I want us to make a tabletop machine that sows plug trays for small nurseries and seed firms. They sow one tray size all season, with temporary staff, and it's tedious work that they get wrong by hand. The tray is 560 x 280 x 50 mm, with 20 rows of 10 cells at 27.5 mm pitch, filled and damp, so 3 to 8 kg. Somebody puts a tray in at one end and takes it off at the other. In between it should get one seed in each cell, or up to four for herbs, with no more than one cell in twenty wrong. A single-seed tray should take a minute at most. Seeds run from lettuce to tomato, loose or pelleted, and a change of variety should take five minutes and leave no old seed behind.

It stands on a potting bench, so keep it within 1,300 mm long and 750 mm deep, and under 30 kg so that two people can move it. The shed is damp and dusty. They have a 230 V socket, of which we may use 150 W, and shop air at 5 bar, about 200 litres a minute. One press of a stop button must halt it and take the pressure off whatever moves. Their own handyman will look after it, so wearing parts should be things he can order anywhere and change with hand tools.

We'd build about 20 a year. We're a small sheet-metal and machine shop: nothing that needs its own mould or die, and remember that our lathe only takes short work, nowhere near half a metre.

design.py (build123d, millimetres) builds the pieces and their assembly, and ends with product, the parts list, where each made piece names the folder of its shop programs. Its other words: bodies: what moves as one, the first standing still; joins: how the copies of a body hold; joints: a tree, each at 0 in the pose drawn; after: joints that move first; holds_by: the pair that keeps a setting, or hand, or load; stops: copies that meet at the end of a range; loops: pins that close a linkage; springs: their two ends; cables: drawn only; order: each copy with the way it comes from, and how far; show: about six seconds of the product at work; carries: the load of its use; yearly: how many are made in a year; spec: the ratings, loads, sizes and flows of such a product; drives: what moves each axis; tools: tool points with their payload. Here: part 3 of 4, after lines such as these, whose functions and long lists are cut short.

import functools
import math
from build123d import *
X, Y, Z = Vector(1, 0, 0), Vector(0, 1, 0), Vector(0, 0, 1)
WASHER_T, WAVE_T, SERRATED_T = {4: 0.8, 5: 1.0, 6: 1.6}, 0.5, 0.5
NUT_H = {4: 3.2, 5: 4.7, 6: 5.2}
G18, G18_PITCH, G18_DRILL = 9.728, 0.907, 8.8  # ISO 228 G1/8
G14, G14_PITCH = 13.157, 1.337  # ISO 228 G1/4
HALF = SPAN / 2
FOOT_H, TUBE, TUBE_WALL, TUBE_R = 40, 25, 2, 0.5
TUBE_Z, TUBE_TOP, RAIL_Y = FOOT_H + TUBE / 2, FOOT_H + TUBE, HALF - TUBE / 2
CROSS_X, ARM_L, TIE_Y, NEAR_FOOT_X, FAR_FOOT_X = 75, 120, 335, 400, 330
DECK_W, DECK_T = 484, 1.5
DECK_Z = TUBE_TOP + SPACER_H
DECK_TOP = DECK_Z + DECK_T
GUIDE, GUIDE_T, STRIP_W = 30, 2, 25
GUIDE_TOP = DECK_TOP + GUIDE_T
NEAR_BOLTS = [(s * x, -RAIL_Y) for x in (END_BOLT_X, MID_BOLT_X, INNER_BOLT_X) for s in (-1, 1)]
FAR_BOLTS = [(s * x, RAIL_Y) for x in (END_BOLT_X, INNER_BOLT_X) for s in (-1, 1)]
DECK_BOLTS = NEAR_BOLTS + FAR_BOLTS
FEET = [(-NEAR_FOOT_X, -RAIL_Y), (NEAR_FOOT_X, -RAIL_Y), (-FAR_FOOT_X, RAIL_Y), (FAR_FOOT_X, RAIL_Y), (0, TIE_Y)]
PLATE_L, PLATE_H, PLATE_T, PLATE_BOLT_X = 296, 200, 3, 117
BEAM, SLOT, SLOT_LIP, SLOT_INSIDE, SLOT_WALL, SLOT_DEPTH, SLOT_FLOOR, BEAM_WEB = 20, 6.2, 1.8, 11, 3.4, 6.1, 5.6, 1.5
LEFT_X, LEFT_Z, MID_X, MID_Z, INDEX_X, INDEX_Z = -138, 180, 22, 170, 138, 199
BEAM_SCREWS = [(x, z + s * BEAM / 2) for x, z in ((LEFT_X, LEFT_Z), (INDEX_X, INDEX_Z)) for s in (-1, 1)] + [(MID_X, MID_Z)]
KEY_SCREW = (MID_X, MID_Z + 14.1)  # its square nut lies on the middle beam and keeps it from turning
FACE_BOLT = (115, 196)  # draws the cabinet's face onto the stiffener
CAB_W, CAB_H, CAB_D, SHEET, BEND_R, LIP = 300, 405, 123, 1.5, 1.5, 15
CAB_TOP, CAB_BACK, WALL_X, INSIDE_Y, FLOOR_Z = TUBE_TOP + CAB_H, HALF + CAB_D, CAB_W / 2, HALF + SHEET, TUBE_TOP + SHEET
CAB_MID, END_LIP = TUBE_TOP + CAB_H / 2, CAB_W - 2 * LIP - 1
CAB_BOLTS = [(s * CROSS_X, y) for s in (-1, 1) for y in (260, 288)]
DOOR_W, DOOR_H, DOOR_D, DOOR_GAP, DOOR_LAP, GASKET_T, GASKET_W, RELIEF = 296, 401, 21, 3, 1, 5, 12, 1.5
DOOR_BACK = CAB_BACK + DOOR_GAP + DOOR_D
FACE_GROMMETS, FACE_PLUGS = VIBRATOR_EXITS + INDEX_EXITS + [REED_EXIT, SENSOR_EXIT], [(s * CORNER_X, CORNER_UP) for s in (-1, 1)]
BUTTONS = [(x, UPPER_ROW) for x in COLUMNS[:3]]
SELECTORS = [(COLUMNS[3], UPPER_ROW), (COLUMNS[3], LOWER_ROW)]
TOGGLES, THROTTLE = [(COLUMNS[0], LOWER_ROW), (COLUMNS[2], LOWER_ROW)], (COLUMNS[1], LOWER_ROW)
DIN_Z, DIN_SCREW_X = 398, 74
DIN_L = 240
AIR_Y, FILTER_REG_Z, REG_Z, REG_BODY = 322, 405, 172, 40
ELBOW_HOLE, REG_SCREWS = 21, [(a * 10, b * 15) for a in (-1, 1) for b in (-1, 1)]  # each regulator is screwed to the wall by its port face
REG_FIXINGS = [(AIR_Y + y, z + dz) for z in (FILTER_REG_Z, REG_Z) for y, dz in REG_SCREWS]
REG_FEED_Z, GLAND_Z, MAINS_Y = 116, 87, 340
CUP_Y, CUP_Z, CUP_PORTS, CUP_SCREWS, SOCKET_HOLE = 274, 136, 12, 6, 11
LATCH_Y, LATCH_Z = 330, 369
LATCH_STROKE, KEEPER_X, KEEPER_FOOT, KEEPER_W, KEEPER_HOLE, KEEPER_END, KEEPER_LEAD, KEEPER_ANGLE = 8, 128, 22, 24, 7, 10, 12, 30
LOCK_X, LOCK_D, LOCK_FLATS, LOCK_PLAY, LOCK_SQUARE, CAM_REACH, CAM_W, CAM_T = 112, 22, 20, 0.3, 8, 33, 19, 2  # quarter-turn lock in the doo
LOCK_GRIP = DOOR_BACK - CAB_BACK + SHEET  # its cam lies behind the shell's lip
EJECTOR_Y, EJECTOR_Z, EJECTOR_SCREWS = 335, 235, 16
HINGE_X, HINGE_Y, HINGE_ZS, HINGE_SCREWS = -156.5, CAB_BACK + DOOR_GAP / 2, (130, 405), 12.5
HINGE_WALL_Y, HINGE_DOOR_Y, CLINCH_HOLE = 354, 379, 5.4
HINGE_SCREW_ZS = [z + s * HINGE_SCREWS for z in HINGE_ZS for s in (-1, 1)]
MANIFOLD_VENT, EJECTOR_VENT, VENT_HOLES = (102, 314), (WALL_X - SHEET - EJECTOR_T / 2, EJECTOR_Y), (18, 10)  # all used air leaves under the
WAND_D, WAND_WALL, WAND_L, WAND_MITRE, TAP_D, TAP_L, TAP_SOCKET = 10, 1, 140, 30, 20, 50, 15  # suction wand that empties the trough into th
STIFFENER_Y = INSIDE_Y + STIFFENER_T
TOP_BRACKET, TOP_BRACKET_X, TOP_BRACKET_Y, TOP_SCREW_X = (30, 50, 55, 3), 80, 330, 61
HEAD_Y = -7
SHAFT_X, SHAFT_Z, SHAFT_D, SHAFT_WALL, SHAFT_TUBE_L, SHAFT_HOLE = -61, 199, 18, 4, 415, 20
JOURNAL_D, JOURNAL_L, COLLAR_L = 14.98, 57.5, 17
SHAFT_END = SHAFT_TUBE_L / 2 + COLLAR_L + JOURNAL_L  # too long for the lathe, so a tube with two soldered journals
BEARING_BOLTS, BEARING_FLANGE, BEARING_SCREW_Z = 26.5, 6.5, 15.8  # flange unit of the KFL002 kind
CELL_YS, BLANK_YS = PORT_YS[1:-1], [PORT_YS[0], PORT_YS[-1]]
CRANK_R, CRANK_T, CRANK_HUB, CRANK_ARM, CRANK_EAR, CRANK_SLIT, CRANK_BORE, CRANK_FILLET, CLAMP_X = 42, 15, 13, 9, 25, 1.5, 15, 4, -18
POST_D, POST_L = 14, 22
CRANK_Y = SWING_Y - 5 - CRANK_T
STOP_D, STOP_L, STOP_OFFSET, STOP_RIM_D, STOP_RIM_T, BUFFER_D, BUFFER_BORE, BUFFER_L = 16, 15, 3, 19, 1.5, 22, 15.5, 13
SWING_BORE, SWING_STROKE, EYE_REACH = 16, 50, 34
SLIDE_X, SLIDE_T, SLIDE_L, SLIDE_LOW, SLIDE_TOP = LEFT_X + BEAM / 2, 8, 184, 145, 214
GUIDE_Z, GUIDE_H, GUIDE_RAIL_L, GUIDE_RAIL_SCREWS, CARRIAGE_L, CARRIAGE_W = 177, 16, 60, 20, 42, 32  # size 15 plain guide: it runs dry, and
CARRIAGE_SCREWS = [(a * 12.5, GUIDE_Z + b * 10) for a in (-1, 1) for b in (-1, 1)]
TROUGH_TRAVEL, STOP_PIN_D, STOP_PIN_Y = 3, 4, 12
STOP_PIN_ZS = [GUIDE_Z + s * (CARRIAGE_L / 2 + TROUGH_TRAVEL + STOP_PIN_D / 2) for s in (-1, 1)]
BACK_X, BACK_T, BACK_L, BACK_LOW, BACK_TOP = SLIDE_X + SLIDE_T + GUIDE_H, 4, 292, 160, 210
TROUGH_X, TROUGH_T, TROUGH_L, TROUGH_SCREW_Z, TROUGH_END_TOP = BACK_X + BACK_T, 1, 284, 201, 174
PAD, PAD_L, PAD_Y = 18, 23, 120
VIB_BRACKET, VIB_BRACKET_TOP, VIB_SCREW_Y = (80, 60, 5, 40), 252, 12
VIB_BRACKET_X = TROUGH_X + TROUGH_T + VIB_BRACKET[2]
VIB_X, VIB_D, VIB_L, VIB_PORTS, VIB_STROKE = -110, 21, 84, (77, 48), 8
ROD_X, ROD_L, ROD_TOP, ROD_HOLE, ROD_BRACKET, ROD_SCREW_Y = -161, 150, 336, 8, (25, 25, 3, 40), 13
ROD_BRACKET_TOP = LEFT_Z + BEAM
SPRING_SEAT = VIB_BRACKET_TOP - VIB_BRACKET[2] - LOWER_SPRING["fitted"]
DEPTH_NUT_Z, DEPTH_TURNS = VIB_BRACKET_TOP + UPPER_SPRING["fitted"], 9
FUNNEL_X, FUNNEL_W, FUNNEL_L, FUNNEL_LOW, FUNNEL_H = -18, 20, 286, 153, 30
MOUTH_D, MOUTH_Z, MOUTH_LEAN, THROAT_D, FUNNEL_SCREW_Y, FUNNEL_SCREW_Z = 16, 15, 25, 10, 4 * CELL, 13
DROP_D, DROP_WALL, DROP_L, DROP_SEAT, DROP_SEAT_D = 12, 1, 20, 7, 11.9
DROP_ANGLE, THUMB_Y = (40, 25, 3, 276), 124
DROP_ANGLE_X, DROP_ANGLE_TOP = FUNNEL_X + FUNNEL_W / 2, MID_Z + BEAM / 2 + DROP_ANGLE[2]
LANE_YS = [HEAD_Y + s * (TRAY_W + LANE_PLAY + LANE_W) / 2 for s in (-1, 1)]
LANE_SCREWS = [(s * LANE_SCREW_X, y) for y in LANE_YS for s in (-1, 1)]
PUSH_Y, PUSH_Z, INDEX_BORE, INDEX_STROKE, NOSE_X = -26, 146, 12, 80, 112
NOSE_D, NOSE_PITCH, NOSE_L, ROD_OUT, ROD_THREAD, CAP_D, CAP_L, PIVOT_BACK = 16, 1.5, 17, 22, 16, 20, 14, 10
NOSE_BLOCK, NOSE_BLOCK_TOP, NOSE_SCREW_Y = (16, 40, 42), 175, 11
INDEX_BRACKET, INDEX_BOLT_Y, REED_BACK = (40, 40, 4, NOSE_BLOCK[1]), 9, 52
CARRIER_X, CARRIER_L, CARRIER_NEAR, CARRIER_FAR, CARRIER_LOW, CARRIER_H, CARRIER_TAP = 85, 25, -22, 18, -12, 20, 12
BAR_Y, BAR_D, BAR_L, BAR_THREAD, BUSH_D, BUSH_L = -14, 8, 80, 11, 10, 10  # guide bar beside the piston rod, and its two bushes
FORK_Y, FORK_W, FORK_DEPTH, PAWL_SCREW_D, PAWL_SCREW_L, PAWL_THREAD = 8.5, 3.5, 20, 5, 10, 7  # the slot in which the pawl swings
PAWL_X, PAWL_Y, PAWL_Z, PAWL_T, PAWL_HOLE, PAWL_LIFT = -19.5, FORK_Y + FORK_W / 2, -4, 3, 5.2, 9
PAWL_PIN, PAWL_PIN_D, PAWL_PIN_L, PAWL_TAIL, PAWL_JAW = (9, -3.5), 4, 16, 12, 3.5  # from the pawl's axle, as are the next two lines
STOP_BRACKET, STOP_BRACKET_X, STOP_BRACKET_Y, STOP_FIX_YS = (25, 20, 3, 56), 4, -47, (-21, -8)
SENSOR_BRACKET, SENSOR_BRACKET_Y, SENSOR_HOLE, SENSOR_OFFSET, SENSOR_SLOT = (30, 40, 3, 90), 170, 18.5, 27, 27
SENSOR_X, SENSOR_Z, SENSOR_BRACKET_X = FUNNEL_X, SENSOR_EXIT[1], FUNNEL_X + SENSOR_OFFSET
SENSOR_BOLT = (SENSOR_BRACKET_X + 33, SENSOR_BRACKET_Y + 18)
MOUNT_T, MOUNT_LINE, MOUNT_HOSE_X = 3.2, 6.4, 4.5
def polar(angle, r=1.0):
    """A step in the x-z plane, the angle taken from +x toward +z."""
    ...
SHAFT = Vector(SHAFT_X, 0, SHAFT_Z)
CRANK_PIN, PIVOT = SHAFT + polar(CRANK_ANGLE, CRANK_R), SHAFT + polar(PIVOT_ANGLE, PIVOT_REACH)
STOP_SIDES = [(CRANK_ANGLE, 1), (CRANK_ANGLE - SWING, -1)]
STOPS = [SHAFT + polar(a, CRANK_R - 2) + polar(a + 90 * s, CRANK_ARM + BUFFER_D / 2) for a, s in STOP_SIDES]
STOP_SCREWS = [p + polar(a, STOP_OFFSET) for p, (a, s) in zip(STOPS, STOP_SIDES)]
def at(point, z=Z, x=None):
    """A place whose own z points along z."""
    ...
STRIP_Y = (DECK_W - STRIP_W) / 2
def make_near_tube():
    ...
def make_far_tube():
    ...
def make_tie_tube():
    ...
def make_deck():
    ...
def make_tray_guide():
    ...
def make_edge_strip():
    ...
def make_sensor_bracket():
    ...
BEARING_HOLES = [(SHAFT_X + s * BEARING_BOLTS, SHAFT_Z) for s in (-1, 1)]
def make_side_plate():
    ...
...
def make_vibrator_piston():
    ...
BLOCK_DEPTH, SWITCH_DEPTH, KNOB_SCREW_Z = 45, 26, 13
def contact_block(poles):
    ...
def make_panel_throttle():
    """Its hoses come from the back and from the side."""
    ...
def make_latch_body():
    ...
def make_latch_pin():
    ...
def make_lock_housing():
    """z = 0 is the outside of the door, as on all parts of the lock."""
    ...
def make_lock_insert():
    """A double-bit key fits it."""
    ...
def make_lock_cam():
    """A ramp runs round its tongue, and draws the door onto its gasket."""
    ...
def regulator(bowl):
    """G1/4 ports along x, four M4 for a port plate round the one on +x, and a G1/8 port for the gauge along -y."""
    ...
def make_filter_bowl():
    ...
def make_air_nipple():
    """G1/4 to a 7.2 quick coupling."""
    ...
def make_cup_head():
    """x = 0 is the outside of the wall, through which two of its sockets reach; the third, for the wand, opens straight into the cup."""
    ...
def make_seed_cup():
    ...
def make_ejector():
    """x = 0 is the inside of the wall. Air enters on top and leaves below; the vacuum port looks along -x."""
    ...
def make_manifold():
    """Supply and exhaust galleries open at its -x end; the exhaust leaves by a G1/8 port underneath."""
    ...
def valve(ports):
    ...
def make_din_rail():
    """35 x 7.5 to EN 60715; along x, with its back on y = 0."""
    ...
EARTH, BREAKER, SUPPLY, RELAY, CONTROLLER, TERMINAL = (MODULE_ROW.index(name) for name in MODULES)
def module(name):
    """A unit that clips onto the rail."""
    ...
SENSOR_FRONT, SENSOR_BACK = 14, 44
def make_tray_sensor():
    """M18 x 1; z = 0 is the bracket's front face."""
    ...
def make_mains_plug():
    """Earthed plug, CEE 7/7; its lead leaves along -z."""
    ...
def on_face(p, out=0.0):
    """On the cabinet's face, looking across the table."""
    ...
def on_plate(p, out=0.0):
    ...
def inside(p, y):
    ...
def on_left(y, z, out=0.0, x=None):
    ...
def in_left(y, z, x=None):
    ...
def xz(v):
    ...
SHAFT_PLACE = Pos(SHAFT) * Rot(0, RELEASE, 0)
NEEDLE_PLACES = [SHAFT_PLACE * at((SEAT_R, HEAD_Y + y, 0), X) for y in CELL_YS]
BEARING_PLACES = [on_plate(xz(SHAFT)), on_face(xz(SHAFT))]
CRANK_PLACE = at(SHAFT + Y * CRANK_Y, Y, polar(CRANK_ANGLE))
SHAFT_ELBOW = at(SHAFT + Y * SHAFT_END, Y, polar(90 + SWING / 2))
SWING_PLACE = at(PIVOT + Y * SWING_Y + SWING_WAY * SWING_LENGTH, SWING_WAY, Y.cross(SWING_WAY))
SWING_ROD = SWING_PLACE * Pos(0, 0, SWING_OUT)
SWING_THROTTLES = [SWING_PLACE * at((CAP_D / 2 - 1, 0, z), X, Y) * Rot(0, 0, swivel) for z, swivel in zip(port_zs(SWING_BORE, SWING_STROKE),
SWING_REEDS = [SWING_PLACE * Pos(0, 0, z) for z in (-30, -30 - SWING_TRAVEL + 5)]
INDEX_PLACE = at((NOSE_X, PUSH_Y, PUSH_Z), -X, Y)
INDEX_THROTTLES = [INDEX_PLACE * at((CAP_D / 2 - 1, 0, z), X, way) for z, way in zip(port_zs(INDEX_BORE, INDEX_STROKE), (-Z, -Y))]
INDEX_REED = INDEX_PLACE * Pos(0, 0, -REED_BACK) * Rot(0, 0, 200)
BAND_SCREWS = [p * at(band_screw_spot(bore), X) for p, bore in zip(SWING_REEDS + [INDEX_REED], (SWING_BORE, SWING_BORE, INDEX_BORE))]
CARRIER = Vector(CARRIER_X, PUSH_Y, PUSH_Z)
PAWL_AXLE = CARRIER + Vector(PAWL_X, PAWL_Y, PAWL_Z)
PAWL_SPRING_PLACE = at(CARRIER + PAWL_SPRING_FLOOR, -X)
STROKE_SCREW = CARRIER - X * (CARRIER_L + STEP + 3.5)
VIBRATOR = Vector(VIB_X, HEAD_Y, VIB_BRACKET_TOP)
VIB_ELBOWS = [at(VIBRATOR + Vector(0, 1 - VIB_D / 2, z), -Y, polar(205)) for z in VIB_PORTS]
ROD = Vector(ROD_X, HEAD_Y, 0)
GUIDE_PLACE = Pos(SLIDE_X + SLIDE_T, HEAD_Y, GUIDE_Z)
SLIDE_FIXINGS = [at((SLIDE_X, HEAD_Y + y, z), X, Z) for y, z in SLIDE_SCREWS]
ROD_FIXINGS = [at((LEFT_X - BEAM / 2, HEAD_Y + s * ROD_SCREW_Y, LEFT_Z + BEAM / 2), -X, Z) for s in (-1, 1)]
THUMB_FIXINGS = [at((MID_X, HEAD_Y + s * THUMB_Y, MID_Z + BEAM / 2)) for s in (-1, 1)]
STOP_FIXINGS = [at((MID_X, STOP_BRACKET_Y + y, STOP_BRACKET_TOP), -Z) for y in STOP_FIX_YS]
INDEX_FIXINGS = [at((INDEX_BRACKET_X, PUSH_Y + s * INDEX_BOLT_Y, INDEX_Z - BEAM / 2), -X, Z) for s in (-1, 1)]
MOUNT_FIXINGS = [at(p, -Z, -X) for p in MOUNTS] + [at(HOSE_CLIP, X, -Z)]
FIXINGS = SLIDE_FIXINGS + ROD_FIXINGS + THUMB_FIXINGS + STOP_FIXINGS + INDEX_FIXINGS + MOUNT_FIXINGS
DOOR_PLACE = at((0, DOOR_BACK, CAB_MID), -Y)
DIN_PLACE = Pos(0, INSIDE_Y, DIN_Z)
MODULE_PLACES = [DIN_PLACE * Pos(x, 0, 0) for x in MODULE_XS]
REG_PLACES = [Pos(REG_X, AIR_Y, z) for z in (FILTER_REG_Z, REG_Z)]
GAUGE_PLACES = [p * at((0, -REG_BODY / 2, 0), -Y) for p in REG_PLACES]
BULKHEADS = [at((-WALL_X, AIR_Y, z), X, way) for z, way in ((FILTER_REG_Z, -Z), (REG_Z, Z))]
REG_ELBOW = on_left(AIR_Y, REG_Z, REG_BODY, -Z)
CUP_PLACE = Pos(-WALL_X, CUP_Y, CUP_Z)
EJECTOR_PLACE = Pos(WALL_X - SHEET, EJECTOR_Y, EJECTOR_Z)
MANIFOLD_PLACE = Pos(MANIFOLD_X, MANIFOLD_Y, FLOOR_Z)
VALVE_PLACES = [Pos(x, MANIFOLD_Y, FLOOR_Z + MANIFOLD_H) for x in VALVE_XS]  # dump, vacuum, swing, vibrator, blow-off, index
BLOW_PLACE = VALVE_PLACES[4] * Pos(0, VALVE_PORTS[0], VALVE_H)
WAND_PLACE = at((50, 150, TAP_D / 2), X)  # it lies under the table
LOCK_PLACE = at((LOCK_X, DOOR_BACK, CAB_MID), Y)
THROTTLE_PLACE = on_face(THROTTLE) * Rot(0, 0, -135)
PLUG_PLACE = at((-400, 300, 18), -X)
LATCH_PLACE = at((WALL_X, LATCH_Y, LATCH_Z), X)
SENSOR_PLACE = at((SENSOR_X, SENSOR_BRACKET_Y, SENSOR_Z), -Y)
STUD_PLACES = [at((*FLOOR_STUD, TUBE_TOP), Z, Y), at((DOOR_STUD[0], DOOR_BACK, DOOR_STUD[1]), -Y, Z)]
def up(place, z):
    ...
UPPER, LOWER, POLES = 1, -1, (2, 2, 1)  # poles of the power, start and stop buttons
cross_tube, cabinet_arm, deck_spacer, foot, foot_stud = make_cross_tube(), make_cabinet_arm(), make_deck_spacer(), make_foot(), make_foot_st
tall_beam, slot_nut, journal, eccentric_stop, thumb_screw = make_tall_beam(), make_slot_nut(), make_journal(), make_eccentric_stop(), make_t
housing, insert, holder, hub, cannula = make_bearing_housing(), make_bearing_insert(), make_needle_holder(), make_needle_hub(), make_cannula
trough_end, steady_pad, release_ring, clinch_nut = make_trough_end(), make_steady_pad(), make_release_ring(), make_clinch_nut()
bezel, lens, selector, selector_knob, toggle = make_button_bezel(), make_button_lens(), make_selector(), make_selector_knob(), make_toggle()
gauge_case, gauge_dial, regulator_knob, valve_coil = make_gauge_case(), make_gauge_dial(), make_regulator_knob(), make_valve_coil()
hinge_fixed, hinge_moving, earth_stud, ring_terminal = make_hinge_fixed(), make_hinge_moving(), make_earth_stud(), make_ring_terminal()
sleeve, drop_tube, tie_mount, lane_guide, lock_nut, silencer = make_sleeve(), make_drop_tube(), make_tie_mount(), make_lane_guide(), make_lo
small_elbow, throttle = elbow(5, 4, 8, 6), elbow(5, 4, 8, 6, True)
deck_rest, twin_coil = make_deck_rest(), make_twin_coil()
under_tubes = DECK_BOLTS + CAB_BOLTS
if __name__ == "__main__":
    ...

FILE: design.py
    foot_tops = [(*p, TUBE_TOP) for p in FEET[:4]] + [(*FEET[4], FLOOR_Z)]

    assembly = Compound(children=[
        Pos(0, -RAIL_Y, TUBE_Z) * make_near_tube(),  # Near tube-1
        Pos(0, RAIL_Y, TUBE_Z) * make_far_tube(),  # Far tube-1
        *[Pos(s * CROSS_X, 0, TUBE_Z) * cross_tube for s in (-1, 1)],  # Cross tube
        *[Pos(s * CROSS_X, HALF + ARM_L / 2, TUBE_Z) * cabinet_arm for s in (-1, 1)],  # Cabinet arm
        Pos(0, TIE_Y, TUBE_Z) * make_tie_tube(),  # Tie tube-1
        *[Pos(*p, FOOT_H + TUBE_WALL) * sleeve for p in under_tubes],  # Sleeve
        *[Pos(*p, FOOT_H) * sleeve for p in FEET],  # Sleeve
        *[inside((s * PLATE_BOLT_X, TUBE_Z), -HALF) * sleeve for s in (-1, 1)],  # Sleeve
        *[Pos(*p, FOOT_H) * foot for p in FEET],  # Foot
        *[Pos(*p, FOOT_H) * foot_stud for p in FEET],  # Foot stud
        *[Pos(p) * washer(6) for p in foot_tops],  # Foot washer
        *[up(Pos(p), WASHER_T[6]) * nut(6) for p in foot_tops],  # Foot nut
        *[Pos(*p, TUBE_TOP) * deck_spacer for p in DECK_BOLTS],  # Deck spacer
        *[Pos(s * CROSS_X, HEAD_Y, TUBE_TOP) * deck_rest for s in (-1, 1)],  # Deck rest
        Pos(0, 0, DECK_Z) * make_deck(),  # Deck-1
        Pos(0, GUIDE - DECK_W / 2, DECK_TOP) * make_tray_guide(),  # Tray guide-1
        Pos(0, STRIP_Y, DECK_TOP) * make_edge_strip(),  # Edge strip-1
        *[Pos(*p, GUIDE_TOP) * ring(6.4, 18, WASHER_T[6]) for p in NEAR_BOLTS + FAR_BOLTS],  # Wide washer
        *[Pos(*p, GUIDE_TOP + WASHER_T[6]) * bolt(6, 50) for p in NEAR_BOLTS + FAR_BOLTS],  # Deck bolt
        *[at((*p, FOOT_H), -Z) * washer(6) for p in under_tubes],  # Frame washer
        *[at((*p, FOOT_H - WASHER_T[6]), -Z) * nut(6) for p in under_tubes],  # Frame nut
        *[Pos(0, y, DECK_TOP) * Rot(0, 0, turn) * lane_guide for y, turn in zip(LANE_YS, (180, 0))],  # Lane guide
        *[at((*p, DECK_Z), -Z) * washer(4) for p in LANE_SCREWS],  # Lane washer
        *[at((*p, DECK_Z - WASHER_T[4]), -Z) * button_screw(4, 12) for p in LANE_SCREWS],  # Lane screw
        Pos(SENSOR_BRACKET_X, SENSOR_BRACKET_Y, DECK_TOP) * make_sensor_bracket(),  # Sensor bracket-1
        Pos(*SENSOR_BOLT, DECK_TOP + SENSOR_BRACKET[2]) * bolt(6, 16),  # Sensor bolt-1
        at((*SENSOR_BOLT, DECK_Z), -Z) * washer(6),  # Sensor washer-1
        at((*SENSOR_BOLT, DECK_Z - WASHER_T[6]), -Z) * nut(6),  # Sensor bolt nut-1
        SENSOR_PLACE * make_tray_sensor(),  # Tray sensor-1
        *[up(SENSOR_PLACE, z) * nut(18, 24, 5) for z in (0, -SENSOR_BRACKET[2] - 5)],  # Sensor nut

        Pos(0, -HALF, 0) * make_side_plate(),  # Side plate-1
        *[on_plate((s * PLATE_BOLT_X, TUBE_Z)) * washer(6) for s in (-1, 1)],  # Plate washer
        *[on_plate((s * PLATE_BOLT_X, TUBE_Z), WASHER_T[6]) * bolt(6, 40) for s in (-1, 1)],  # Plate bolt
        *[inside((s * PLATE_BOLT_X, TUBE_Z), TUBE - HALF) * washer(6) for s in (-1, 1)],  # Plate washer
        *[inside((s * PLATE_BOLT_X, TUBE_Z), TUBE - HALF + WASHER_T[6]) * nut(6) for s in (-1, 1)],  # Plate nut
        *[Pos(x, 0, z) * tall_beam for x, z in ((LEFT_X, LEFT_Z), (INDEX_X, INDEX_Z))],  # Tall beam
        Pos(MID_X, 0, MID_Z) * make_middle_beam(),  # Middle beam-1
        *[on_plate(p) * cap_screw(5, 20) for p in BEAM_SCREWS],  # Beam screw
        *[inside(p, STIFFENER_Y) * cap_screw(5, 20) for p in BEAM_SCREWS],  # Beam screw
        on_plate(KEY_SCREW) * cap_screw(5, 12),  # Near key screw-1
        inside(KEY_SCREW, STIFFENER_Y) * cap_screw(5, 16),  # Far key screw-1
        *[p * make_square_nut() for p in (inside(KEY_SCREW, -HALF), on_face(KEY_SCREW))],  # Key nut
        *[p * slot_nut for p in FIXINGS],  # Slot nut
        *[p * tie_mount for p in MOUNT_FIXINGS],  # Tie mount
        *[up(p, MOUNT_T) * sunk_screw(5, 8) for p in MOUNT_FIXINGS],  # Mount screw

        Pos(0, HALF, 0) * make_cabinet_shell(),  # Cabinet shell-1
        Pos(0, HALF, TUBE_TOP) * make_cabinet_floor(),  # Cabinet floor-1
        Pos(0, HALF, CAB_TOP) * Rot(0, 180, 0) * make_cabinet_roof(),  # Cabinet roof-1
        *[Pos(*p, FLOOR_Z) * cap_screw(6, 35) for p in CAB_BOLTS],  # Cabinet screw
        Pos(0, INSIDE_Y, 0) * make_stiffener(),  # Stiffener-1
        on_face(FACE_BOLT) * bolt(6, 10),  # Face bolt-1
        Pos(TOP_BRACKET_X, TOP_BRACKET_Y, CAB_TOP + TOP_BRACKET[2] / 2) * make_top_bracket(),  # Top bracket-1
        at((TOP_SCREW_X, TOP_BRACKET_Y, CAB_TOP - SHEET), -Z) * bolt(5, 12),  # Top bolt-1
        Pos(TOP_SCREW_X, TOP_BRACKET_Y, CAB_TOP + TOP_BRACKET[3]) * nut(5),  # Top nut-1
        inside((0, CAB_MID), CAB_BACK) * make_door_gasket(),  # Door gasket-1
        DOOR_PLACE * make_door(),  # Door-1
        at((KEEPER_X, DOOR_BACK - SHEET, LATCH_Z), -Y) * make_keeper(),  # Keeper-1
        *[Pos(HINGE_X, HINGE_Y, z) * hinge_fixed for z in HINGE_ZS],  # Hinge wall leaf
        *[Pos(HINGE_X, HINGE_Y, z) * hinge_moving for z in HINGE_ZS],  # Hinge door leaf
        *[in_left(HINGE_WALL_Y, z) * clinch_nut for z in HINGE_SCREW_ZS],  # Clinch nut
        *[at((SHEET - DOOR_W / 2, HINGE_DOOR_Y, z), X) * clinch_nut for z in HINGE_SCREW_ZS],  # Clinch nut
        *[on_left(HINGE_WALL_Y, z, 4.5) * button_screw(4, 10) for z in HINGE_SCREW_ZS],  # Hinge screw
        *[at((-DOOR_W / 2 - 4.5, HINGE_DOOR_Y, z), -X) * button_screw(4, 10) for z in HINGE_SCREW_ZS],  # Hinge screw
        LATCH_PLACE * make_latch_body(),  # Latch body-1
        LATCH_PLACE * make_latch_pin(),  # Latch pin-1
        LOCK_PLACE * make_lock_housing(),  # Lock housing-1
        LOCK_PLACE * make_lock_insert(),  # Lock insert-1
        up(LOCK_PLACE, -SHEET - 5) * nut(LOCK_D, 27, 5),  # Lock nut-1
        LOCK_PLACE * make_lock_cam(),  # Lock cam-1
        LOCK_PLACE * at((0, 0, -LOCK_GRIP - CAM_T), -Z) * bolt(6, 8),  # Cam screw-1
        *[p * earth_stud for p in STUD_PLACES],  # Earth stud
        *[up(p, SHEET) * ring(4.3, 8, SERRATED_T) for p in STUD_PLACES],  # Earth washer
        *[up(p, SHEET + SERRATED_T) * ring_terminal for p in STUD_PLACES],  # Ring terminal
        *[up(p, SHEET + SERRATED_T + 0.8) * lock_nut for p in STUD_PLACES],  # Earth nut
        *[inside(p, HALF) * grommet(6.2) for p in FACE_GROMMETS],  # Grommet
        at((-WALL_X, AIR_Y, REG_FEED_Z), X) * grommet(6.2),  # Grommet-7
        *[inside(p, HALF) * grommet(0) for p in FACE_PLUGS],  # Blind grommet
        on_left(MAINS_Y, GLAND_Z) * make_gland(),  # Mains gland-1
        in_left(MAINS_Y, GLAND_Z) * nut(16, 22, 5),  # Mains gland nut-1
        PLUG_PLACE * make_mains_plug(),  # Mains plug-1

        SHAFT_PLACE * make_needle_tube(),  # Needle tube-1
        *[at(SHAFT + Y * s * SHAFT_TUBE_L / 2, Y * s) * journal for s in (-1, 1)],  # Journal
        *[p * holder for p in NEEDLE_PLACES],  # Needle holder
        *[p * hub for p in NEEDLE_PLACES],  # Needle hub
        *[p * cannula for p in NEEDLE_PLACES],  # Cannula
        *[SHAFT_PLACE * at((SHAFT_D / 2, HEAD_Y + y, 0), X) * set_screw(5, 5) for y in BLANK_YS],  # Blanking screw
        at(SHAFT - Y * SHAFT_END, -Y) * make_shaft_plug(),  # Shaft plug-1
        SHAFT_ELBOW * elbow(G18, 7, 13, 6, outlets=2),  # Shaft elbow-1
        *[p * housing for p in BEARING_PLACES],  # Bearing housing
        *[p * insert for p in BEARING_PLACES],  # Bearing insert
        *[p * at((0, JOURNAL_D / 2 + 4, BEARING_SCREW_Z), Y) * set_screw(4, 4) for p in BEARING_PLACES],  # Insert screw
        *[p * Pos(s * BEARING_BOLTS, 0, BEARING_FLANGE) * bolt(6, 16) for p in BEARING_PLACES for s in (-1, 1)],  # Bearing bolt

        *[inside(p, -HALF) * nut(6) for p in BEARING_HOLES],  # Bearing nut

        CRANK_PLACE * make_crank(),  # Crank-1
        CRANK_PLACE * at((CLAMP_X, CRANK_ARM, CRANK_T / 2), Y) * cap_screw(5, 16),  # Clamp screw-1
        CRANK_PLACE * at((0, JOURNAL_D / 2 + 6, CRANK_T / 2), Y) * set_screw(4, 6),  # Crank set screw-1
        inside(xz(CRANK_PIN), CRANK_Y + CRANK_T) * shoulder_screw(6, 10, 5, 9.5),  # Crank pin-1
        inside(xz(PIVOT), STIFFENER_Y) * make_pivot_post(),  # Pivot post-1
        on_face(xz(PIVOT), -SHEET) * sunk_screw(5, 16),  # Post screw-1
        inside(xz(PIVOT), STIFFENER_Y + POST_L) * shoulder_screw(6, 12, 5, 9.5),  # Pivot pin-1
        *[at(p + Y * STIFFENER_Y, Y, polar(a)) * eccentric_stop for p, (a, _) in zip(STOPS, STOP_SIDES)],  # Eccentric stop
        *[inside(xz(p), STIFFENER_Y + STOP_L - STOP_RIM_T - BUFFER_L) * ring(BUFFER_BORE, BUFFER_D, BUFFER_L) for p in STOPS],  # Stop buffer
        *[inside(xz(p), STIFFENER_Y + STOP_L) * cap_screw(5, 20) for p in STOP_SCREWS],  # Stop screw
        SWING_PLACE * barrel(SWING_BORE, SWING_STROKE),  # Swing cylinder-1
        SWING_ROD * piston_rod(SWING_BORE, SWING_STROKE),  # Swing piston rod-1
        *[p * reed_switch(SWING_BORE) for p in SWING_REEDS],  # Swing reed switch
        up(SWING_ROD, ROD_OUT + EYE_REACH) * make_rod_eye(),  # Rod eye-1
        *[p * nut(6, 10, 3) for p in (up(SWING_ROD, ROD_OUT + 1), at(CARRIER, X))],  # Rod lock nut
        *[p * throttle for p in SWING_THROTTLES + INDEX_THROTTLES],  # Throttle
        *[p * release_ring for p in SWING_THROTTLES + INDEX_THROTTLES],  # Throttle ring
        *[p * small_elbow for p in VIB_ELBOWS],  # Elbow
        *[p * release_ring for p in VIB_ELBOWS],  # Elbow ring

        Pos(SLIDE_X, HEAD_Y, 0) * make_slide_plate(),  # Slide plate-1
        *[up(p, SLIDE_T) * washer(5) for p in SLIDE_FIXINGS],  # Slide plate washer
        *[up(p, SLIDE_T + WASHER_T[5]) * cap_screw(5, 14) for p in SLIDE_FIXINGS],  # Slide plate screw
        GUIDE_PLACE * make_guide_rail(),  # Guide rail-1
        GUIDE_PLACE * make_guide_carriage(),  # Guide carriage-1
        *[at((SLIDE_X, HEAD_Y, GUIDE_Z + s * GUIDE_RAIL_SCREWS), -X) * sunk_screw(4, 12) for s in (-1, 1)],  # Rail screw
        *[at((SLIDE_X, HEAD_Y + STOP_PIN_Y, z), X) * dowel(STOP_PIN_D, 16) for z in STOP_PIN_ZS],  # Stop pin
        Pos(BACK_X, HEAD_Y, 0) * make_back_plate(),  # Back plate-1
        *[at((TROUGH_X, HEAD_Y + y, z), X) * sunk_screw(3, 8) for y, z in CARRIAGE_SCREWS],  # Carriage screw
        Pos(TROUGH_X, HEAD_Y, 0) * make_trough(),  # Trough-1
        *[Pos(TROUGH_X, HEAD_Y + s * (TROUGH_L + TROUGH_T) / 2, 0) * trough_end for s in (-1, 1)],  # Trough end
        *[Pos(BACK_X, HEAD_Y + s * PAD_Y, TROUGH_SCREW_Z) * steady_pad for s in (-1, 1)],  # Steady pad
        *[at((TROUGH_X + TROUGH_T, HEAD_Y + s * PAD_Y, TROUGH_SCREW_Z), X) * ring(4.3, 9, WAVE_T) for s in (-1, 1)],  # Pad washer
        *[at((TROUGH_X + TROUGH_T + WAVE_T, HEAD_Y + s * PAD_Y, TROUGH_SCREW_Z), X) * button_screw(4, 16) for s in (-1, 1)],  # Pad screw
        Pos(VIB_BRACKET_X, HEAD_Y, VIB_BRACKET_TOP) * make_vibrator_bracket(),  # Vibrator bracket-1
        *[at((VIB_BRACKET_X, HEAD_Y + s * VIB_SCREW_Y, TROUGH_SCREW_Z), X) * washer(4) for s in (-1, 1)],  # Bracket washer
        *[at((VIB_BRACKET_X + WASHER_T[4], HEAD_Y + s * VIB_SCREW_Y, TROUGH_SCREW_Z), X) * button_screw(4, 12) for s in (-1, 1)],  # Bracket screw
        Pos(VIBRATOR) * make_vibrator_body(),  # Vibrator body-1
        Pos(VIBRATOR) * make_vibrator_piston(),  # Vibrator piston-1
        at(VIBRATOR - Z * VIB_BRACKET[2], -Z) * cap_screw(6, 12),  # Vibrator screw-1
        Pos(VIBRATOR + Z * VIB_L) * make_guard_tube(),  # Guard tube-1
        Pos(LEFT_X - BEAM / 2, HEAD_Y, ROD_BRACKET_TOP) * make_rod_bracket(),  # Rod bracket-1
        *[up(p, ROD_BRACKET[2]) * cap_screw(5, 8) for p in ROD_FIXINGS + STOP_FIXINGS],  # Angle screw
        Pos(ROD + Z * ROD_TOP) * make_threaded_rod(),  # Threaded rod-1
        *[Pos(ROD + Z * z) * nut(6) for z in (ROD_BRACKET_TOP - ROD_BRACKET[2] - NUT_H[6], ROD_BRACKET_TOP)],  # Rod nut
        *[Pos(ROD + Z * (SPRING_SEAT - WASHER_T[6] - k * NUT_H[6])) * nut(6) for k in (2, 1)],  # Rod nut
        Pos(ROD + Z * (SPRING_SEAT - WASHER_T[6])) * washer(6),  # Spring washer-1
        Pos(ROD + Z * SPRING_SEAT) * make_lower_spring(),  # Lower spring-1
        Pos(ROD + Z * VIB_BRACKET_TOP) * make_upper_spring(),  # Upper spring-1
        Pos(ROD + Z * DEPTH_NUT_Z) * make_depth_nut(),  # Depth nut-1

        Pos(FUNNEL_X, HEAD_Y, FUNNEL_LOW) * make_funnel_block(),  # Funnel block-1
        *[Pos(FUNNEL_X, HEAD_Y + y, FUNNEL_LOW + DROP_SEAT - DROP_L) * drop_tube for y in CELL_YS],  # Drop tube
        Pos(DROP_ANGLE_X, HEAD_Y, DROP_ANGLE_TOP) * make_drop_angle(),  # Drop angle-1
        *[at((DROP_ANGLE_X + DROP_ANGLE[2], HEAD_Y + s * FUNNEL_SCREW_Y, FUNNEL_LOW + FUNNEL_SCREW_Z), X) * cap_screw(4, 12) for s in (-1, 1)],  # Funnel screw
        *[up(p, DROP_ANGLE[2]) * thumb_screw for p in THUMB_FIXINGS],  # Thumb screw

        Pos(INDEX_BRACKET_X, PUSH_Y, NOSE_BLOCK_TOP) * make_index_bracket(),  # Index bracket-1
        *[up(p, INDEX_BRACKET[2]) * washer(5) for p in INDEX_FIXINGS],  # Index washer
        *[up(p, INDEX_BRACKET[2] + WASHER_T[5]) * bolt(5, 10) for p in INDEX_FIXINGS],  # Index bolt
        Pos(NOSE_BLOCK_X, PUSH_Y, PUSH_Z) * make_nose_block(),  # Nose block-1
        *[Pos(NOSE_BLOCK_X, PUSH_Y + s * NOSE_SCREW_Y, NOSE_BLOCK_TOP + INDEX_BRACKET[2]) * button_screw(5, 12) for s in (-1, 1)],  # Nose block screw
        INDEX_PLACE * barrel(INDEX_BORE, INDEX_STROKE),  # Index cylinder-1
        INDEX_PLACE * piston_rod(INDEX_BORE, INDEX_STROKE),  # Index piston rod-1
        INDEX_REED * reed_switch(INDEX_BORE),  # Index reed switch-1
        *[p * cap_screw(3, 8) for p in BAND_SCREWS],  # Band screw
        Pos(CARRIER) * make_pawl_carrier(),  # Pawl carrier-1
        *[at(CARRIER + Vector(x, BAR_Y), -X) * ring(BAR_D + 0.05, BUSH_D, BUSH_L) for x in (0, BUSH_L - CARRIER_L)],  # Guide bush
        at((NOSE_X - NOSE_BLOCK[0], PUSH_Y + BAR_Y, PUSH_Z), -X) * shoulder_screw(BAR_D, BAR_L, 6, BAR_THREAD),  # Guide bar-1
        Pos(PAWL_AXLE) * make_pawl(),  # Pawl-1
        PAWL_SPRING_PLACE * make_pawl_spring(),  # Pawl spring-1
        at(PAWL_AXLE - Y * FORK_W / 2, Y) * shoulder_screw(PAWL_SCREW_D, PAWL_SCREW_L, 4, PAWL_THREAD),  # Pawl screw-1
        at(PAWL_AXLE + Vector(PAWL_PIN[0], CARRIER_FAR - PAWL_Y, PAWL_PIN[1]), -Y) * dowel(PAWL_PIN_D, PAWL_PIN_L),  # Pawl pin-1
        Pos(STOP_BRACKET_X, STOP_BRACKET_Y, STOP_BRACKET_TOP) * make_stop_bracket(),  # Stop bracket-1
        at(STROKE_SCREW, X) * bolt(5, 20),  # Stroke screw-1
        *[at((STOP_BRACKET_X + x, STROKE_SCREW.Y, PUSH_Z), X) * nut(5) for x in (STOP_BRACKET[2], -NUT_H[5])],  # Stroke nut

        on_face(BUTTONS[0]) * bezel,  # Power bezel-1
        *[on_face(p) * bezel for p in BUTTONS[1:]],  # Button bezel
        on_face(BUTTONS[0]) * lens,  # Power button-1
        on_face(BUTTONS[1]) * lens,  # Start button-1
        on_face(BUTTONS[2]) * lens,  # Stop button-1
        *[on_face(p) * contact_block(poles) for p, poles in zip(BUTTONS[:2], POLES)],  # Contact block
        on_face(BUTTONS[2]) * contact_block(POLES[2]),  # Stop contact block-1
        *[on_face(p) * selector for p in SELECTORS],  # Selector switch
        *[on_face(p) * selector_knob for p in SELECTORS],  # Selector knob
        *[on_face(p) * at((7.5, 0, KNOB_SCREW_Z), X) * set_screw(3, 6) for p in SELECTORS],  # Knob screw
        *[on_face(p) * toggle for p in TOGGLES],  # Toggle switch
        THROTTLE_PLACE * make_panel_throttle(),  # Vibrator throttle-1
        *[p * nut(12, 14, 2.5) for p in [on_face(p) for p in SELECTORS + TOGGLES + [THROTTLE]] + [up(LATCH_PLACE, -SHEET - 2.5)]],  # Panel nut
        DIN_PLACE * make_din_rail(),  # DIN rail-1
        *[on_face((s * DIN_SCREW_X, DIN_Z)) * cap_screw(4, 8) for s in (-1, 1)],  # DIN rail screw
        *[inside((s * DIN_SCREW_X, DIN_Z), INSIDE_Y + 1) * nut(4) for s in (-1, 1)],  # DIN rail nut
        *[p * module("Earth terminal") for p in MODULE_PLACES[:BREAKER]],  # Earth terminal
        MODULE_PLACES[BREAKER] * module("Breaker"),  # Breaker-1
        MODULE_PLACES[SUPPLY] * module("Power supply"),  # Power supply-1
        MODULE_PLACES[RELAY] * module("Stop relay"),  # Stop relay-1
        MODULE_PLACES[CONTROLLER] * module("Controller"),  # Controller-1
        *[p * module("Terminal") for p in MODULE_PLACES[TERMINAL:]],  # Terminal

        REG_PLACES[0] * regulator(True),  # Filter regulator-1
        REG_PLACES[0] * regulator_knob,  # Filter regulator knob-1
        REG_PLACES[0] * make_filter_bowl(),  # Filter bowl-1
        REG_PLACES[1] * regulator(False),  # Vacuum regulator-1
        REG_PLACES[1] * regulator_knob,  # Vacuum regulator knob-1
        *[p * gauge_case for p in GAUGE_PLACES],  # Gauge
        *[p * gauge_dial for p in GAUGE_PLACES],  # Gauge dial
        on_left(AIR_Y, FILTER_REG_Z, REG_BODY) * make_air_nipple(),  # Air nipple-1
        BULKHEADS[0] * elbow(G14, 9, 17, 8),  # Supply elbow-1
        *[p * elbow(G14, 9, 17, 6) for p in (BULKHEADS[1], REG_ELBOW)],  # Regulator elbow
        *[in_left(*p) * cap_screw(4, 8) for p in REG_FIXINGS],  # Regulator screw
        CUP_PLACE * make_cup_head(),  # Collector head-1
        CUP_PLACE * Pos(-15, 0, -11) * make_seed_cup(),  # Collector cup-1
        *[in_left(CUP_Y, CUP_Z + s * CUP_SCREWS) * cap_screw(4, 8) for s in (-1, 1)],  # Collector screw
        WAND_PLACE * make_wand_tap(),  # Wand tap-1
        up(WAND_PLACE, TAP_L - TAP_SOCKET) * make_wand(),  # Wand-1
        EJECTOR_PLACE * make_ejector(),  # Ejector-1
        *[at((WALL_X, EJECTOR_Y, EJECTOR_Z + s * EJECTOR_SCREWS), X) * button_screw(4, 8) for s in (-1, 1)],  # Ejector screw
        MANIFOLD_PLACE * make_manifold(),  # Valve manifold-1
        VALVE_PLACES[0] * valve(0),  # Dump valve-1
        *[VALVE_PLACES[k] * valve(1) for k in (1, 3, 4)],  # Three-way valve
        *[VALVE_PLACES[k] * valve(2) for k in (2, 5)],  # Five-way valve
        *[VALVE_PLACES[k] * valve_coil for k in (0, 1, 3, 4)],  # Valve coil
        *[VALVE_PLACES[k] * twin_coil for k in (2, 5)],  # Twin coil
        *[at((*p, TUBE_TOP), -Z) * cap_screw(4, 8) for p in MANIFOLD_HOLES],  # Manifold screw
        BLOW_PLACE * make_blow_throttle(),  # Blow-off throttle-1
        Pos(*EJECTOR_VENT, FLOOR_Z) * make_vent_connector(),  # Vent connector-1
        *[at(p, -Z) * silencer for p in ((*MANIFOLD_VENT, FLOOR_Z), (*EJECTOR_VENT, TUBE_TOP))],  # Silencer
    ])


def made(name, material, finish, **more):
    return {name: dict(folder=name.lower().replace(" ", "_"), material=material, finish=finish, **more)}


def bought(names, what, finish=None, **more):
    return {name: dict(bought=what, **({"finish": finish} if finish else {}), **more) for name in names.split(", ")}


def thread(male, d, pitch, start, end):
    return {"male": male, "d": d, "pitch": pitch, "from": list(start), "to": list(end)}


def along_z(male, d, pitch, z0, z1):
    return [thread(male, d, pitch, (0, 0, z0), (0, 0, z1))]


def sockets(d, pitch, points, way, depth):
    return [thread(False, d, pitch, Vector(p), Vector(p) + way * depth) for p in points]


def cylinder_ports(bore, stroke):
    return sockets(5, 0.8, [(CAP_D / 2 - 1, 0, z) for z in port_zs(bore, stroke)], -X, 4.5)


def band_thread(bore):
    return sockets(3, 0.5, [band_screw_spot(bore) - X * 3.8], -X, 4.2)


def copies(name, first, last=None):
    """Copies 1 to first, or first to last."""
    return [f"{name}-{k}" for k in (range(first, last + 1) if last else range(1, first + 1))]


def put(names, way=None, travel=30, **more):
    return {"put": names.split(", ") if isinstance(names, str) else names, **({"from": way, "travel": travel} if way else {}), **more}


def group(name, *steps):
    return {"group": name, "steps": list(steps)}


def each(a, b, how):
    return [[p, q, how] for p, q in zip(a, b if isinstance(b, list) else [b] * len(a))]


EXTRUDED, BAR, GALVANISED, STAINLESS, FREE_CUTTING, STEEL, BRASS, ACETAL = (
    "aluminium 6063-T6", "aluminium 6061-T6", "galvanised steel DX51D", "stainless steel 304", "stainless steel 303", "steel DC01", "brass C360", "acetal (POM)")
GREY, BLACK, BLUE, GREEN, BRIGHT = "#ccd6da paint", "black plastic", "#2f55b4 plastic", "#1d5a4a plastic", "stainless steel"
SWING_UNIT = "air cylinder ISO 6432, 16 bore, 50 stroke, double acting, non-rotating rod, with two reed switches 24 V"
INDEX_UNIT = "air cylinder ISO 6432, 12 bore, 80 stroke, double acting, non-rotating rod, with reed switch 24 V"
VIBRATOR_UNIT = "piston vibrator NTK 8 AL kind: a self-reversing air cylinder, 8 bore, 2 to 6 bar, 50 Hz"
BEARING_UNIT = "two-bolt flange ball bearing unit KFL002 kind, 15 bore, 53 bolt centres, sealed"
GUIDE_UNIT = "miniature plain linear guide drylin T 15 kind, dry polymer liner, hard anodised rail 60 long tapped from below, with carriage"
VALVE_UNIT = "valve terminal, dump valve, two 5/3 solenoid valves with vented centre and twin coils, three 3/2 solenoid valves, coils 24 V 1.5 W with suppressor diodes"
FILTER_UNIT, REGULATOR_UNIT = "filter regulator G1/4, 0.5 to 8 bar", "pressure regulator G1/4, 0.2 to 4 bar"
BUTTON_UNIT, POWER_UNIT, GAUGE_UNIT = "push button head 22 mm", "latching push button head 22 mm", "pressure gauge 40, G1/8 at the back"
LATCH_UNIT, HINGE_UNIT, LOCK_UNIT = "spring plunger latch M12x1, 8 stroke", "screw-on cabinet hinge 40 x 40", "quarter-turn cabinet lock M22x1.5 for a double-bit key, with nut, cam and screw"
NEEDLE_UNIT, FOOT_UNIT = "blunt Luer needle 18 G", "rubber machine foot 40 x 40 with M6 stud"
CUP_UNIT, ELBOW_UNIT = "vacuum filter with clear cup, push-in inlets 6 and 10, outlet 6", "push-in elbow M5 for 6 mm hose"
THROTTLE_UNIT = "one-way exhaust throttle M5 for 6 mm hose"
REGULATOR_THREADS = (
    [t for s in (-1, 1) for t in sockets(G14, G14_PITCH, [(s * REG_BODY / 2, 0, 0)], X * -s, 10)] + sockets(G18, G18_PITCH, [(0, -REG_BODY / 2, 0)], Y, 8)
    + sockets(4, 0.7, [(REG_BODY / 2, y, z) for y, z in REG_SCREWS], -X, 9))
ROD_THREADS, BLOCK_THREADS = along_z(True, 6, 1, ROD_OUT, ROD_OUT + ROD_THREAD), along_z(False, 22, 1.5, -SHEET, -15)

PIECES = {
    **made("Near tube", EXTRUDED, "aluminium"), **made("Far tube", EXTRUDED, "aluminium"), **made("Cross tube", EXTRUDED, "aluminium"),
    **made("Cabinet arm", EXTRUDED, "aluminium"), **made("Tie tube", EXTRUDED, "aluminium"), **made("Sleeve", EXTRUDED, "aluminium"), **made("Deck spacer", BAR, "aluminium"), **made("Deck rest", EXTRUDED, "aluminium"),
    **made("Deck", GALVANISED, "#e6ebf0 paint"), **made("Tray guide", EXTRUDED, "aluminium"), **made("Edge strip", EXTRUDED, "aluminium"),
    **made("Sensor bracket", EXTRUDED, "aluminium"), **made("Side plate", STAINLESS, "stainless steel"),
    **made("Tall beam", EXTRUDED, "aluminium"), **made("Middle beam", EXTRUDED, "aluminium"),
    **made("Cabinet shell", STEEL, GREY), **made("Cabinet floor", STEEL, GREY), **made("Cabinet roof", STEEL, GREY), **made("Door", STEEL, GREY),
    **made("Keeper", STEEL, GREY), **made("Door gasket", "foam", "black foam"), **made("Stiffener", BAR, "aluminium"), **made("Top bracket", EXTRUDED, "aluminium"),
    **made("Needle tube", BRASS, "brass"), **made("Journal", BRASS, "brass"), **made("Crank", BAR, "aluminium"),
    **made("Pivot post", FREE_CUTTING, "stainless steel"), **made("Eccentric stop", BAR, "aluminium"),
    **made("Slide plate", BAR, "black anodised"), **made("Back plate", STAINLESS, "stainless steel"), **made("Trough", STAINLESS, "stainless steel"),
    **made("Trough end", STAINLESS, "stainless steel"), **made("Steady pad", ACETAL, "#50585e plastic"), **made("Vibrator bracket", EXTRUDED, "aluminium"),
    **made("Guard tube", EXTRUDED, "black anodised"), **made("Rod bracket", EXTRUDED, "aluminium"),
    **made("Lower spring", STAINLESS, "stainless steel"), **made("Upper spring", STAINLESS, "stainless steel"),
    **made("Funnel block", ACETAL, "#34393d plastic"), **made("Drop tube", STAINLESS, "stainless steel"), **made("Drop angle", EXTRUDED, "aluminium"),
    **made("Index bracket", EXTRUDED, "aluminium"), **made("Nose block", BAR, "black anodised"), **made("Pawl carrier", BAR, "aluminium"),
    **made("Pawl", STAINLESS, "stainless steel"), **made("Pawl spring", STAINLESS, "stainless steel"), **made("Stop bracket", EXTRUDED, "aluminium"),
    **made("Lane guide", ACETAL, "white plastic"), **made("Wand", STAINLESS, "stainless steel"),

    **bought("Deck bolt", "ISO4017 M6x50"), **bought("Plate bolt", "ISO4017 M6x40"), **bought("Bearing bolt, Sensor bolt", "ISO4017 M6x16"), **bought("Face bolt", "ISO4017 M6x10"),
    **bought("Top bolt", "ISO4017 M5x12"), **bought("Stroke screw", "ISO4017 M5x20"), **bought("Index bolt", "ISO4017 M5x10"),
    **bought("Cabinet screw", "ISO4762 M6x35", BRIGHT), **bought("Vibrator screw", "ISO4762 M6x12", BRIGHT), **bought("Beam screw, Stop screw", "ISO4762 M5x20", BRIGHT),
    **bought("Far key screw, Clamp screw", "ISO4762 M5x16", BRIGHT), **bought("Slide plate screw", "ISO4762 M5x14", BRIGHT), **bought("Near key screw", "ISO4762 M5x12", BRIGHT),
    **bought("Angle screw", "ISO4762 M5x8", BRIGHT), **bought("Mount screw", "ISO10642 M5x8", BRIGHT), **bought("Bracket screw, Lane screw", "ISO7380 M4x12", BRIGHT),
    **bought("Band screw", "ISO4762 M3x8", BRIGHT), **bought("Funnel screw", "ISO4762 M4x12", BRIGHT), **bought("DIN rail screw, Collector screw, Manifold screw, Regulator screw", "ISO4762 M4x8", BRIGHT),
    **bought("Nose block screw", "ISO7380 M5x12", BRIGHT), **bought("Pad screw", "ISO7380 M4x16", BRIGHT), **bought("Hinge screw", "ISO7380 M4x10", BRIGHT), **bought("Ejector screw", "ISO7380 M4x8", BRIGHT),
    **bought("Post screw", "ISO10642 M5x16", BRIGHT), **bought("Rail screw", "ISO10642 M4x12", BRIGHT), **bought("Carriage screw", "ISO10642 M3x8", BRIGHT),
    **bought("Blanking screw", "ISO4026 M5x5", "blackened steel"), **bought("Knob screw", "ISO4026 M3x6"), **bought("Insert screw", "ISO4026 M4x4"), **bought("Crank set screw", "ISO4026 M4x6"),
    **bought("Foot nut, Frame nut, Plate nut, Bearing nut, Rod nut, Sensor bolt nut", "ISO4032 M6"), **bought("Top nut, Stroke nut", "ISO4032 M5"),
    **bought("Earth nut", "ISO10511 M4"), **bought("DIN rail nut", "ISO4032 M4"), **bought("Rod lock nut", "ISO4035 M6"), **bought("Depth nut", "DIN466 M6", "blackened steel"),
    **bought("Foot washer, Frame washer, Plate washer, Spring washer, Sensor washer", "ISO7089 M6"), **bought("Index washer, Slide plate washer", "ISO7089 M5"), **bought("Bracket washer, Lane washer", "ISO7089 M4"),
    **bought("Pad washer", "DIN137 M4"), **bought("Stop pin, Pawl pin", "ISO2338 4x16"), **bought("Threaded rod", f"ROD M6x{ROD_L}"),
    **bought("Clinch nut", "CLINCH M4"), **bought("Earth stud", "STUD M4x12"), **bought("Mains gland", "GLAND M16", BLACK),
    **bought("Wide washer", "wide washer ISO 7093 M6", "zinc steel", material="steel", grams=2.8),
    **bought("Earth washer", "serrated lock washer DIN 6798 A, M4", "zinc steel", material="steel", grams=0.2),
    **bought("Key nut", "square nut DIN 557 M5", "zinc steel", material="steel", grams=1.4, threads=along_z(False, 5, 0.8, 0, 4)),
    **bought("Slot nut", "slot nut M5 for slot 6", "zinc steel", material="steel", grams=2.2, threads=along_z(False, 5, 0.8, -0.6, -5.1)),
    **bought("Thumb screw", "knurled thumb screw M5x8", BLACK, material="steel", grams=5, threads=along_z(True, 5, 0.8, 0, -8)),
    **bought("Crank pin", "shoulder screw ISO 7379 6x10, M5", "blackened steel", material="steel", grams=6, threads=along_z(True, 5, 0.8, 0, -9.5)),
    **bought("Pivot pin", "shoulder screw ISO 7379 6x12, M5", "blackened steel", material="steel", grams=6, threads=along_z(True, 5, 0.8, 0, -9.5)),
    **bought("Pawl screw", "shoulder screw 5x10, M4", "stainless steel", material="stainless steel", grams=4, threads=along_z(True, 4, 0.7, 0, -PAWL_THREAD)),
    **bought("Guide bar", "shoulder screw ISO 7379 8x80, M6, ground", "stainless steel", material="stainless steel", grams=39, threads=along_z(True, 6, 1, 0, -BAR_THREAD)),
    **bought("Guide bush", "dry polymer plain bush 8 x 10 x 10", "#d9c86a plastic", material="POM", grams=0.4),
    **bought("Panel nut", "panel nut M12x1", "nickel", material="brass", grams=1.5, threads=along_z(False, 12, 1, 0, 2.5)),
    **bought("Sensor nut", "sensor nut M18x1", BLACK, material="PA6", grams=2, threads=along_z(False, 18, 1, 0, 5)),
    **bought("Mains gland nut", "gland lock nut M16x1.5", BLACK, material="PA6", grams=2, threads=along_z(False, 16, 1.5, 0, 5)),
    **bought("Foot", FOOT_UNIT, "black rubber", material="rubber", grams=45),
    **bought("Foot stud", FOOT_UNIT, "zinc steel", material="steel", grams=20, threads=along_z(True, 6, 1, 0, FOOT_STUD_L)),
    **bought("Grommet", "rubber grommet 6 x 9 x 1.5", "black rubber", material="rubber EPDM", grams=0.5),
    **bought("Blind grommet", "blind rubber grommet 9 x 1.5", "black rubber", material="rubber EPDM", grams=0.7),
    **bought("Stop buffer", "polyurethane buffer sleeve 22 x 15.5 x 13", "#c98a2b rubber", material="TPU", grams=3),
    **bought("Tie mount", "screw-on cable tie mount with tie", BLACK, material="PA6", grams=1.5),
    **bought("Ring terminal", "crimp ring terminal M4", "tin", material="copper", grams=1),
    **bought("Hinge wall leaf, Hinge door leaf", HINGE_UNIT, BLACK, material="PA6-GF30", grams=10),
    **bought("Latch body", LATCH_UNIT, BLACK, material="steel", grams=18, threads=along_z(True, 12, 1, 0, -10)),
    **bought("Latch pin", LATCH_UNIT, BLACK, material="steel", grams=12),
    **bought("Lock housing", LOCK_UNIT, "chrome", material="zinc", grams=38, threads=along_z(True, LOCK_D, 1.5, 0, -18)),
    **bought("Lock insert", LOCK_UNIT, "chrome", material="zinc", grams=20, threads=along_z(False, 6, 1, 0.2 - LOCK_GRIP - CAM_T, 9 - LOCK_GRIP)),
    **bought("Lock nut", LOCK_UNIT, "zinc steel", material="steel", grams=10, threads=along_z(False, LOCK_D, 1.5, 0, 5)),
    **bought("Lock cam", LOCK_UNIT, "zinc steel", material="steel", grams=10), **bought("Cam screw", LOCK_UNIT, "zinc steel", material="steel", grams=4, threads=along_z(True, 6, 1, 0, -8)),
    **bought("Bearing housing", BEARING_UNIT, "#70757a paint", material="zinc", grams=70),
    **bought("Bearing insert", BEARING_UNIT, "blackened steel", material="steel", grams=45, threads=sockets(4, 0.7, [(0, 7.5, BEARING_SCREW_Z)], Y, 3.5)),
    **bought("Needle holder", "Luer adapter M5 with captive NBR seal", "nickel", material="brass", grams=2, threads=along_z(True, 5, 0.8, 0, -3.5)),
    **bought("Needle hub", NEEDLE_UNIT, "#d8577e plastic", material="PP", grams=0.3), **bought("Cannula", NEEDLE_UNIT, "stainless steel", material=STAINLESS, grams=0.1),
    **bought("Shaft plug", "blanking plug G1/8 with seal", "nickel", material="brass", grams=8, threads=along_z(True, G18, G18_PITCH, 0, -7)),
    **bought("Shaft elbow", "push-in twin elbow G1/8 for two 6 mm hoses", BLACK, material="PBT", grams=18, threads=along_z(True, G18, G18_PITCH, 0, -7)),
    **bought("Supply elbow", "push-in elbow G1/4 for 8 mm hose", BLACK, material="PBT", grams=20, threads=along_z(True, G14, G14_PITCH, 0, -9)),
    **bought("Regulator elbow", "push-in elbow G1/4 for 6 mm hose", BLACK, material="PBT", grams=18, threads=along_z(True, G14, G14_PITCH, 0, -9)),
    **bought("Elbow", ELBOW_UNIT, BLACK, material="PBT", grams=5, threads=along_z(True, 5, 0.8, 0, -4)), **bought("Elbow ring", ELBOW_UNIT, BLUE, material="POM", grams=0.3),
    **bought("Throttle", THROTTLE_UNIT, BLACK, material="PBT", grams=9, threads=along_z(True, 5, 0.8, 0, -4)), **bought("Throttle ring", THROTTLE_UNIT, BLUE, material="POM", grams=0.3),
    **bought("Blow-off throttle", "plug-in needle valve, 6 mm stem and hose", BLACK, material="PBT", grams=10),
    **bought("Wand tap", "push-in ball valve for 10 mm hose", BLACK, material="PBT", grams=35),
    **bought("Vent connector", "push-in connector, female G1/8, for 8 mm hose", "nickel", material="brass", grams=16, threads=along_z(False, G18, G18_PITCH, 0, 7)),
    **bought("Silencer", "flat sintered silencer G1/8", "brass", material="brass", grams=8, threads=along_z(True, G18, G18_PITCH, 0, -6)),
    **bought("Swing cylinder", SWING_UNIT, "stainless steel", material="stainless steel", grams=85, threads=cylinder_ports(SWING_BORE, SWING_STROKE)),
    **bought("Swing piston rod", SWING_UNIT, "chrome", material="stainless steel", grams=32, threads=ROD_THREADS),
    **bought("Swing reed switch", SWING_UNIT, BLACK, material="PA6", grams=6, threads=band_thread(SWING_BORE)),
    **bought("Index cylinder", INDEX_UNIT, "stainless steel", material="stainless steel", grams=75, threads=cylinder_ports(INDEX_BORE, INDEX_STROKE) + along_z(True, NOSE_D, NOSE_PITCH, 0, NOSE_L)),
    **bought("Index piston rod", INDEX_UNIT, "chrome", material="stainless steel", grams=34, threads=ROD_THREADS),
    **bought("Index reed switch", INDEX_UNIT, BLACK, material="PA6", grams=6, threads=band_thread(INDEX_BORE)),
    **bought("Rod eye", "rod eye ISO 8139 M6", "zinc steel", material="steel", grams=25, threads=along_z(False, 6, 1, -30, -16)),
    **bought("Guide rail", GUIDE_UNIT, "aluminium", material="aluminium", grams=20, threads=sockets(4, 0.7, [(0, 0, s * GUIDE_RAIL_SCREWS) for s in (-1, 1)], X, 7)),
    **bought("Guide carriage", GUIDE_UNIT, "zinc steel", material="zinc", grams=61, threads=sockets(3, 0.5, [(GUIDE_H, y, z - GUIDE_Z) for y, z in CARRIAGE_SCREWS], -X, 5)),
    **bought("Vibrator body", VIBRATOR_UNIT, "#1c1e20 paint", material="aluminium", grams=60, threads=along_z(False, 6, 1, 0, 10) + sockets(5, 0.8, [(0, 1 - VIB_D / 2, z) for z in VIB_PORTS], Y, 5)),
    **bought("Vibrator piston", VIBRATOR_UNIT, "blackened steel", material="steel", grams=30),

    **bought("Button bezel", BUTTON_UNIT, "chrome", material="zinc", grams=25, threads=along_z(True, 22, 1.5, 0, -14)),
    **bought("Power bezel", POWER_UNIT, "chrome", material="zinc", grams=25, threads=along_z(True, 22, 1.5, 0, -14)),
    **bought("Power button", POWER_UNIT, "#b01c34 plastic", material="PC", grams=2), **bought("Start button", BUTTON_UNIT, "#0f7a55 plastic", material="PC", grams=2),
    **bought("Stop button", BUTTON_UNIT, "#e5483c plastic", material="PC", grams=2),
    **bought("Contact block", "contact block for a 22 mm button, two poles, normally open, 230 V 6 A", "dark grey plastic", material="PA6 V0", grams=40, threads=BLOCK_THREADS),
    **bought("Stop contact block", "contact block for a 22 mm button, normally closed, 230 V 6 A", "dark grey plastic", material="PA6 V0", grams=30, threads=BLOCK_THREADS),
    **bought("Selector switch", "rotary switch, 4 positions, binary coded, 24 V", "grey plastic", material="PA6", grams=20, threads=along_z(True, 12, 1, -SHEET, 5)),
    **bought("Selector knob", "fluted knob 22 for a 6 mm shaft, with brass bush", BLACK, material="ABS", grams=8, threads=sockets(3, 0.5, [(3, 0, KNOB_SCREW_Z)], X, 5)),
    **bought("Toggle switch", "toggle switch 12 mm, 24 V 3 A", "nickel", material="brass", grams=22, threads=along_z(True, 12, 1, -SHEET, 9)),
    **bought("Vibrator throttle", "panel needle valve for 6 mm hose", "brass", material="brass", grams=55, threads=along_z(True, 12, 1, -SHEET, 7)),
    **bought("DIN rail", f"top-hat rail 35 x 7.5 x {DIN_L}", "zinc steel", material="steel", grams=80),
    **bought("Earth terminal", "earth terminal block 4 mm2, clip-on", "#7fae2e plastic", material="PA6 V0", grams=18),
    **bought("Terminal", "three-level sensor terminal block 24 V, clip-on", "grey plastic", material="PA6 V0", grams=12),
    **bought("Breaker", "circuit breaker (fuse) 1+N, C2, 230 V, clip-on", "white plastic", material="PA6 V0", grams=120),
    **bought("Power supply", "power supply 230 V to 24 V 1.5 A 36 W, clip-on", "dark grey plastic", material="PC V0", grams=130),
    **bought("Stop relay", "latching safety stop relay 24 V 6 A, with reset input and signal contact, clip-on", "#e2b81e plastic", material="PA6 V0", grams=170),
    **bought("Controller", "logic controller 24 V 4 W, 12 inputs, 8 transistor outputs 0.5 A, clip-on", "light grey plastic", material="PC V0", grams=300),
    **bought("Tray sensor", "diffuse light sensor M18x1, 24 V 0.5 W", "#b9ad9c plastic", material="PBT", grams=30, threads=along_z(True, 18, 1, SENSOR_FRONT, -32)),
    **bought("Mains plug", "earthed mains plug CEE 7/7, 230 V 16 A", BLACK, material="PVC", grams=50),
    **bought("Filter regulator", FILTER_UNIT, BLACK, material="zinc", grams=200, threads=REGULATOR_THREADS + along_z(False, 33, 1.5, -34, -24)),
    **bought("Filter regulator knob", FILTER_UNIT, GREEN, material="POM", grams=10), **bought("Filter bowl", FILTER_UNIT, "#1a2024 plastic", material="PC", grams=25, threads=along_z(True, 33, 1.5, -34, -24)),
    **bought("Vacuum regulator", REGULATOR_UNIT, BLACK, material="zinc", grams=160, threads=REGULATOR_THREADS), **bought("Vacuum regulator knob", REGULATOR_UNIT, GREEN, material="POM", grams=10),
    **bought("Gauge", GAUGE_UNIT, BLACK, material="ABS", grams=50, threads=along_z(True, G18, G18_PITCH, 0, -7)), **bought("Gauge dial", GAUGE_UNIT, "white paint", material="aluminium", grams=3),
    **bought("Air nipple", "plug nipple 7.2, G1/4", "zinc steel", material="steel", grams=22, threads=along_z(True, G14, G14_PITCH, 0, -9)),
    **bought("Collector head", CUP_UNIT, BLACK, material="PBT", grams=30, threads=sockets(4, 0.7, [(0, 0, s * CUP_SCREWS) for s in (-1, 1)], -X, 9)),
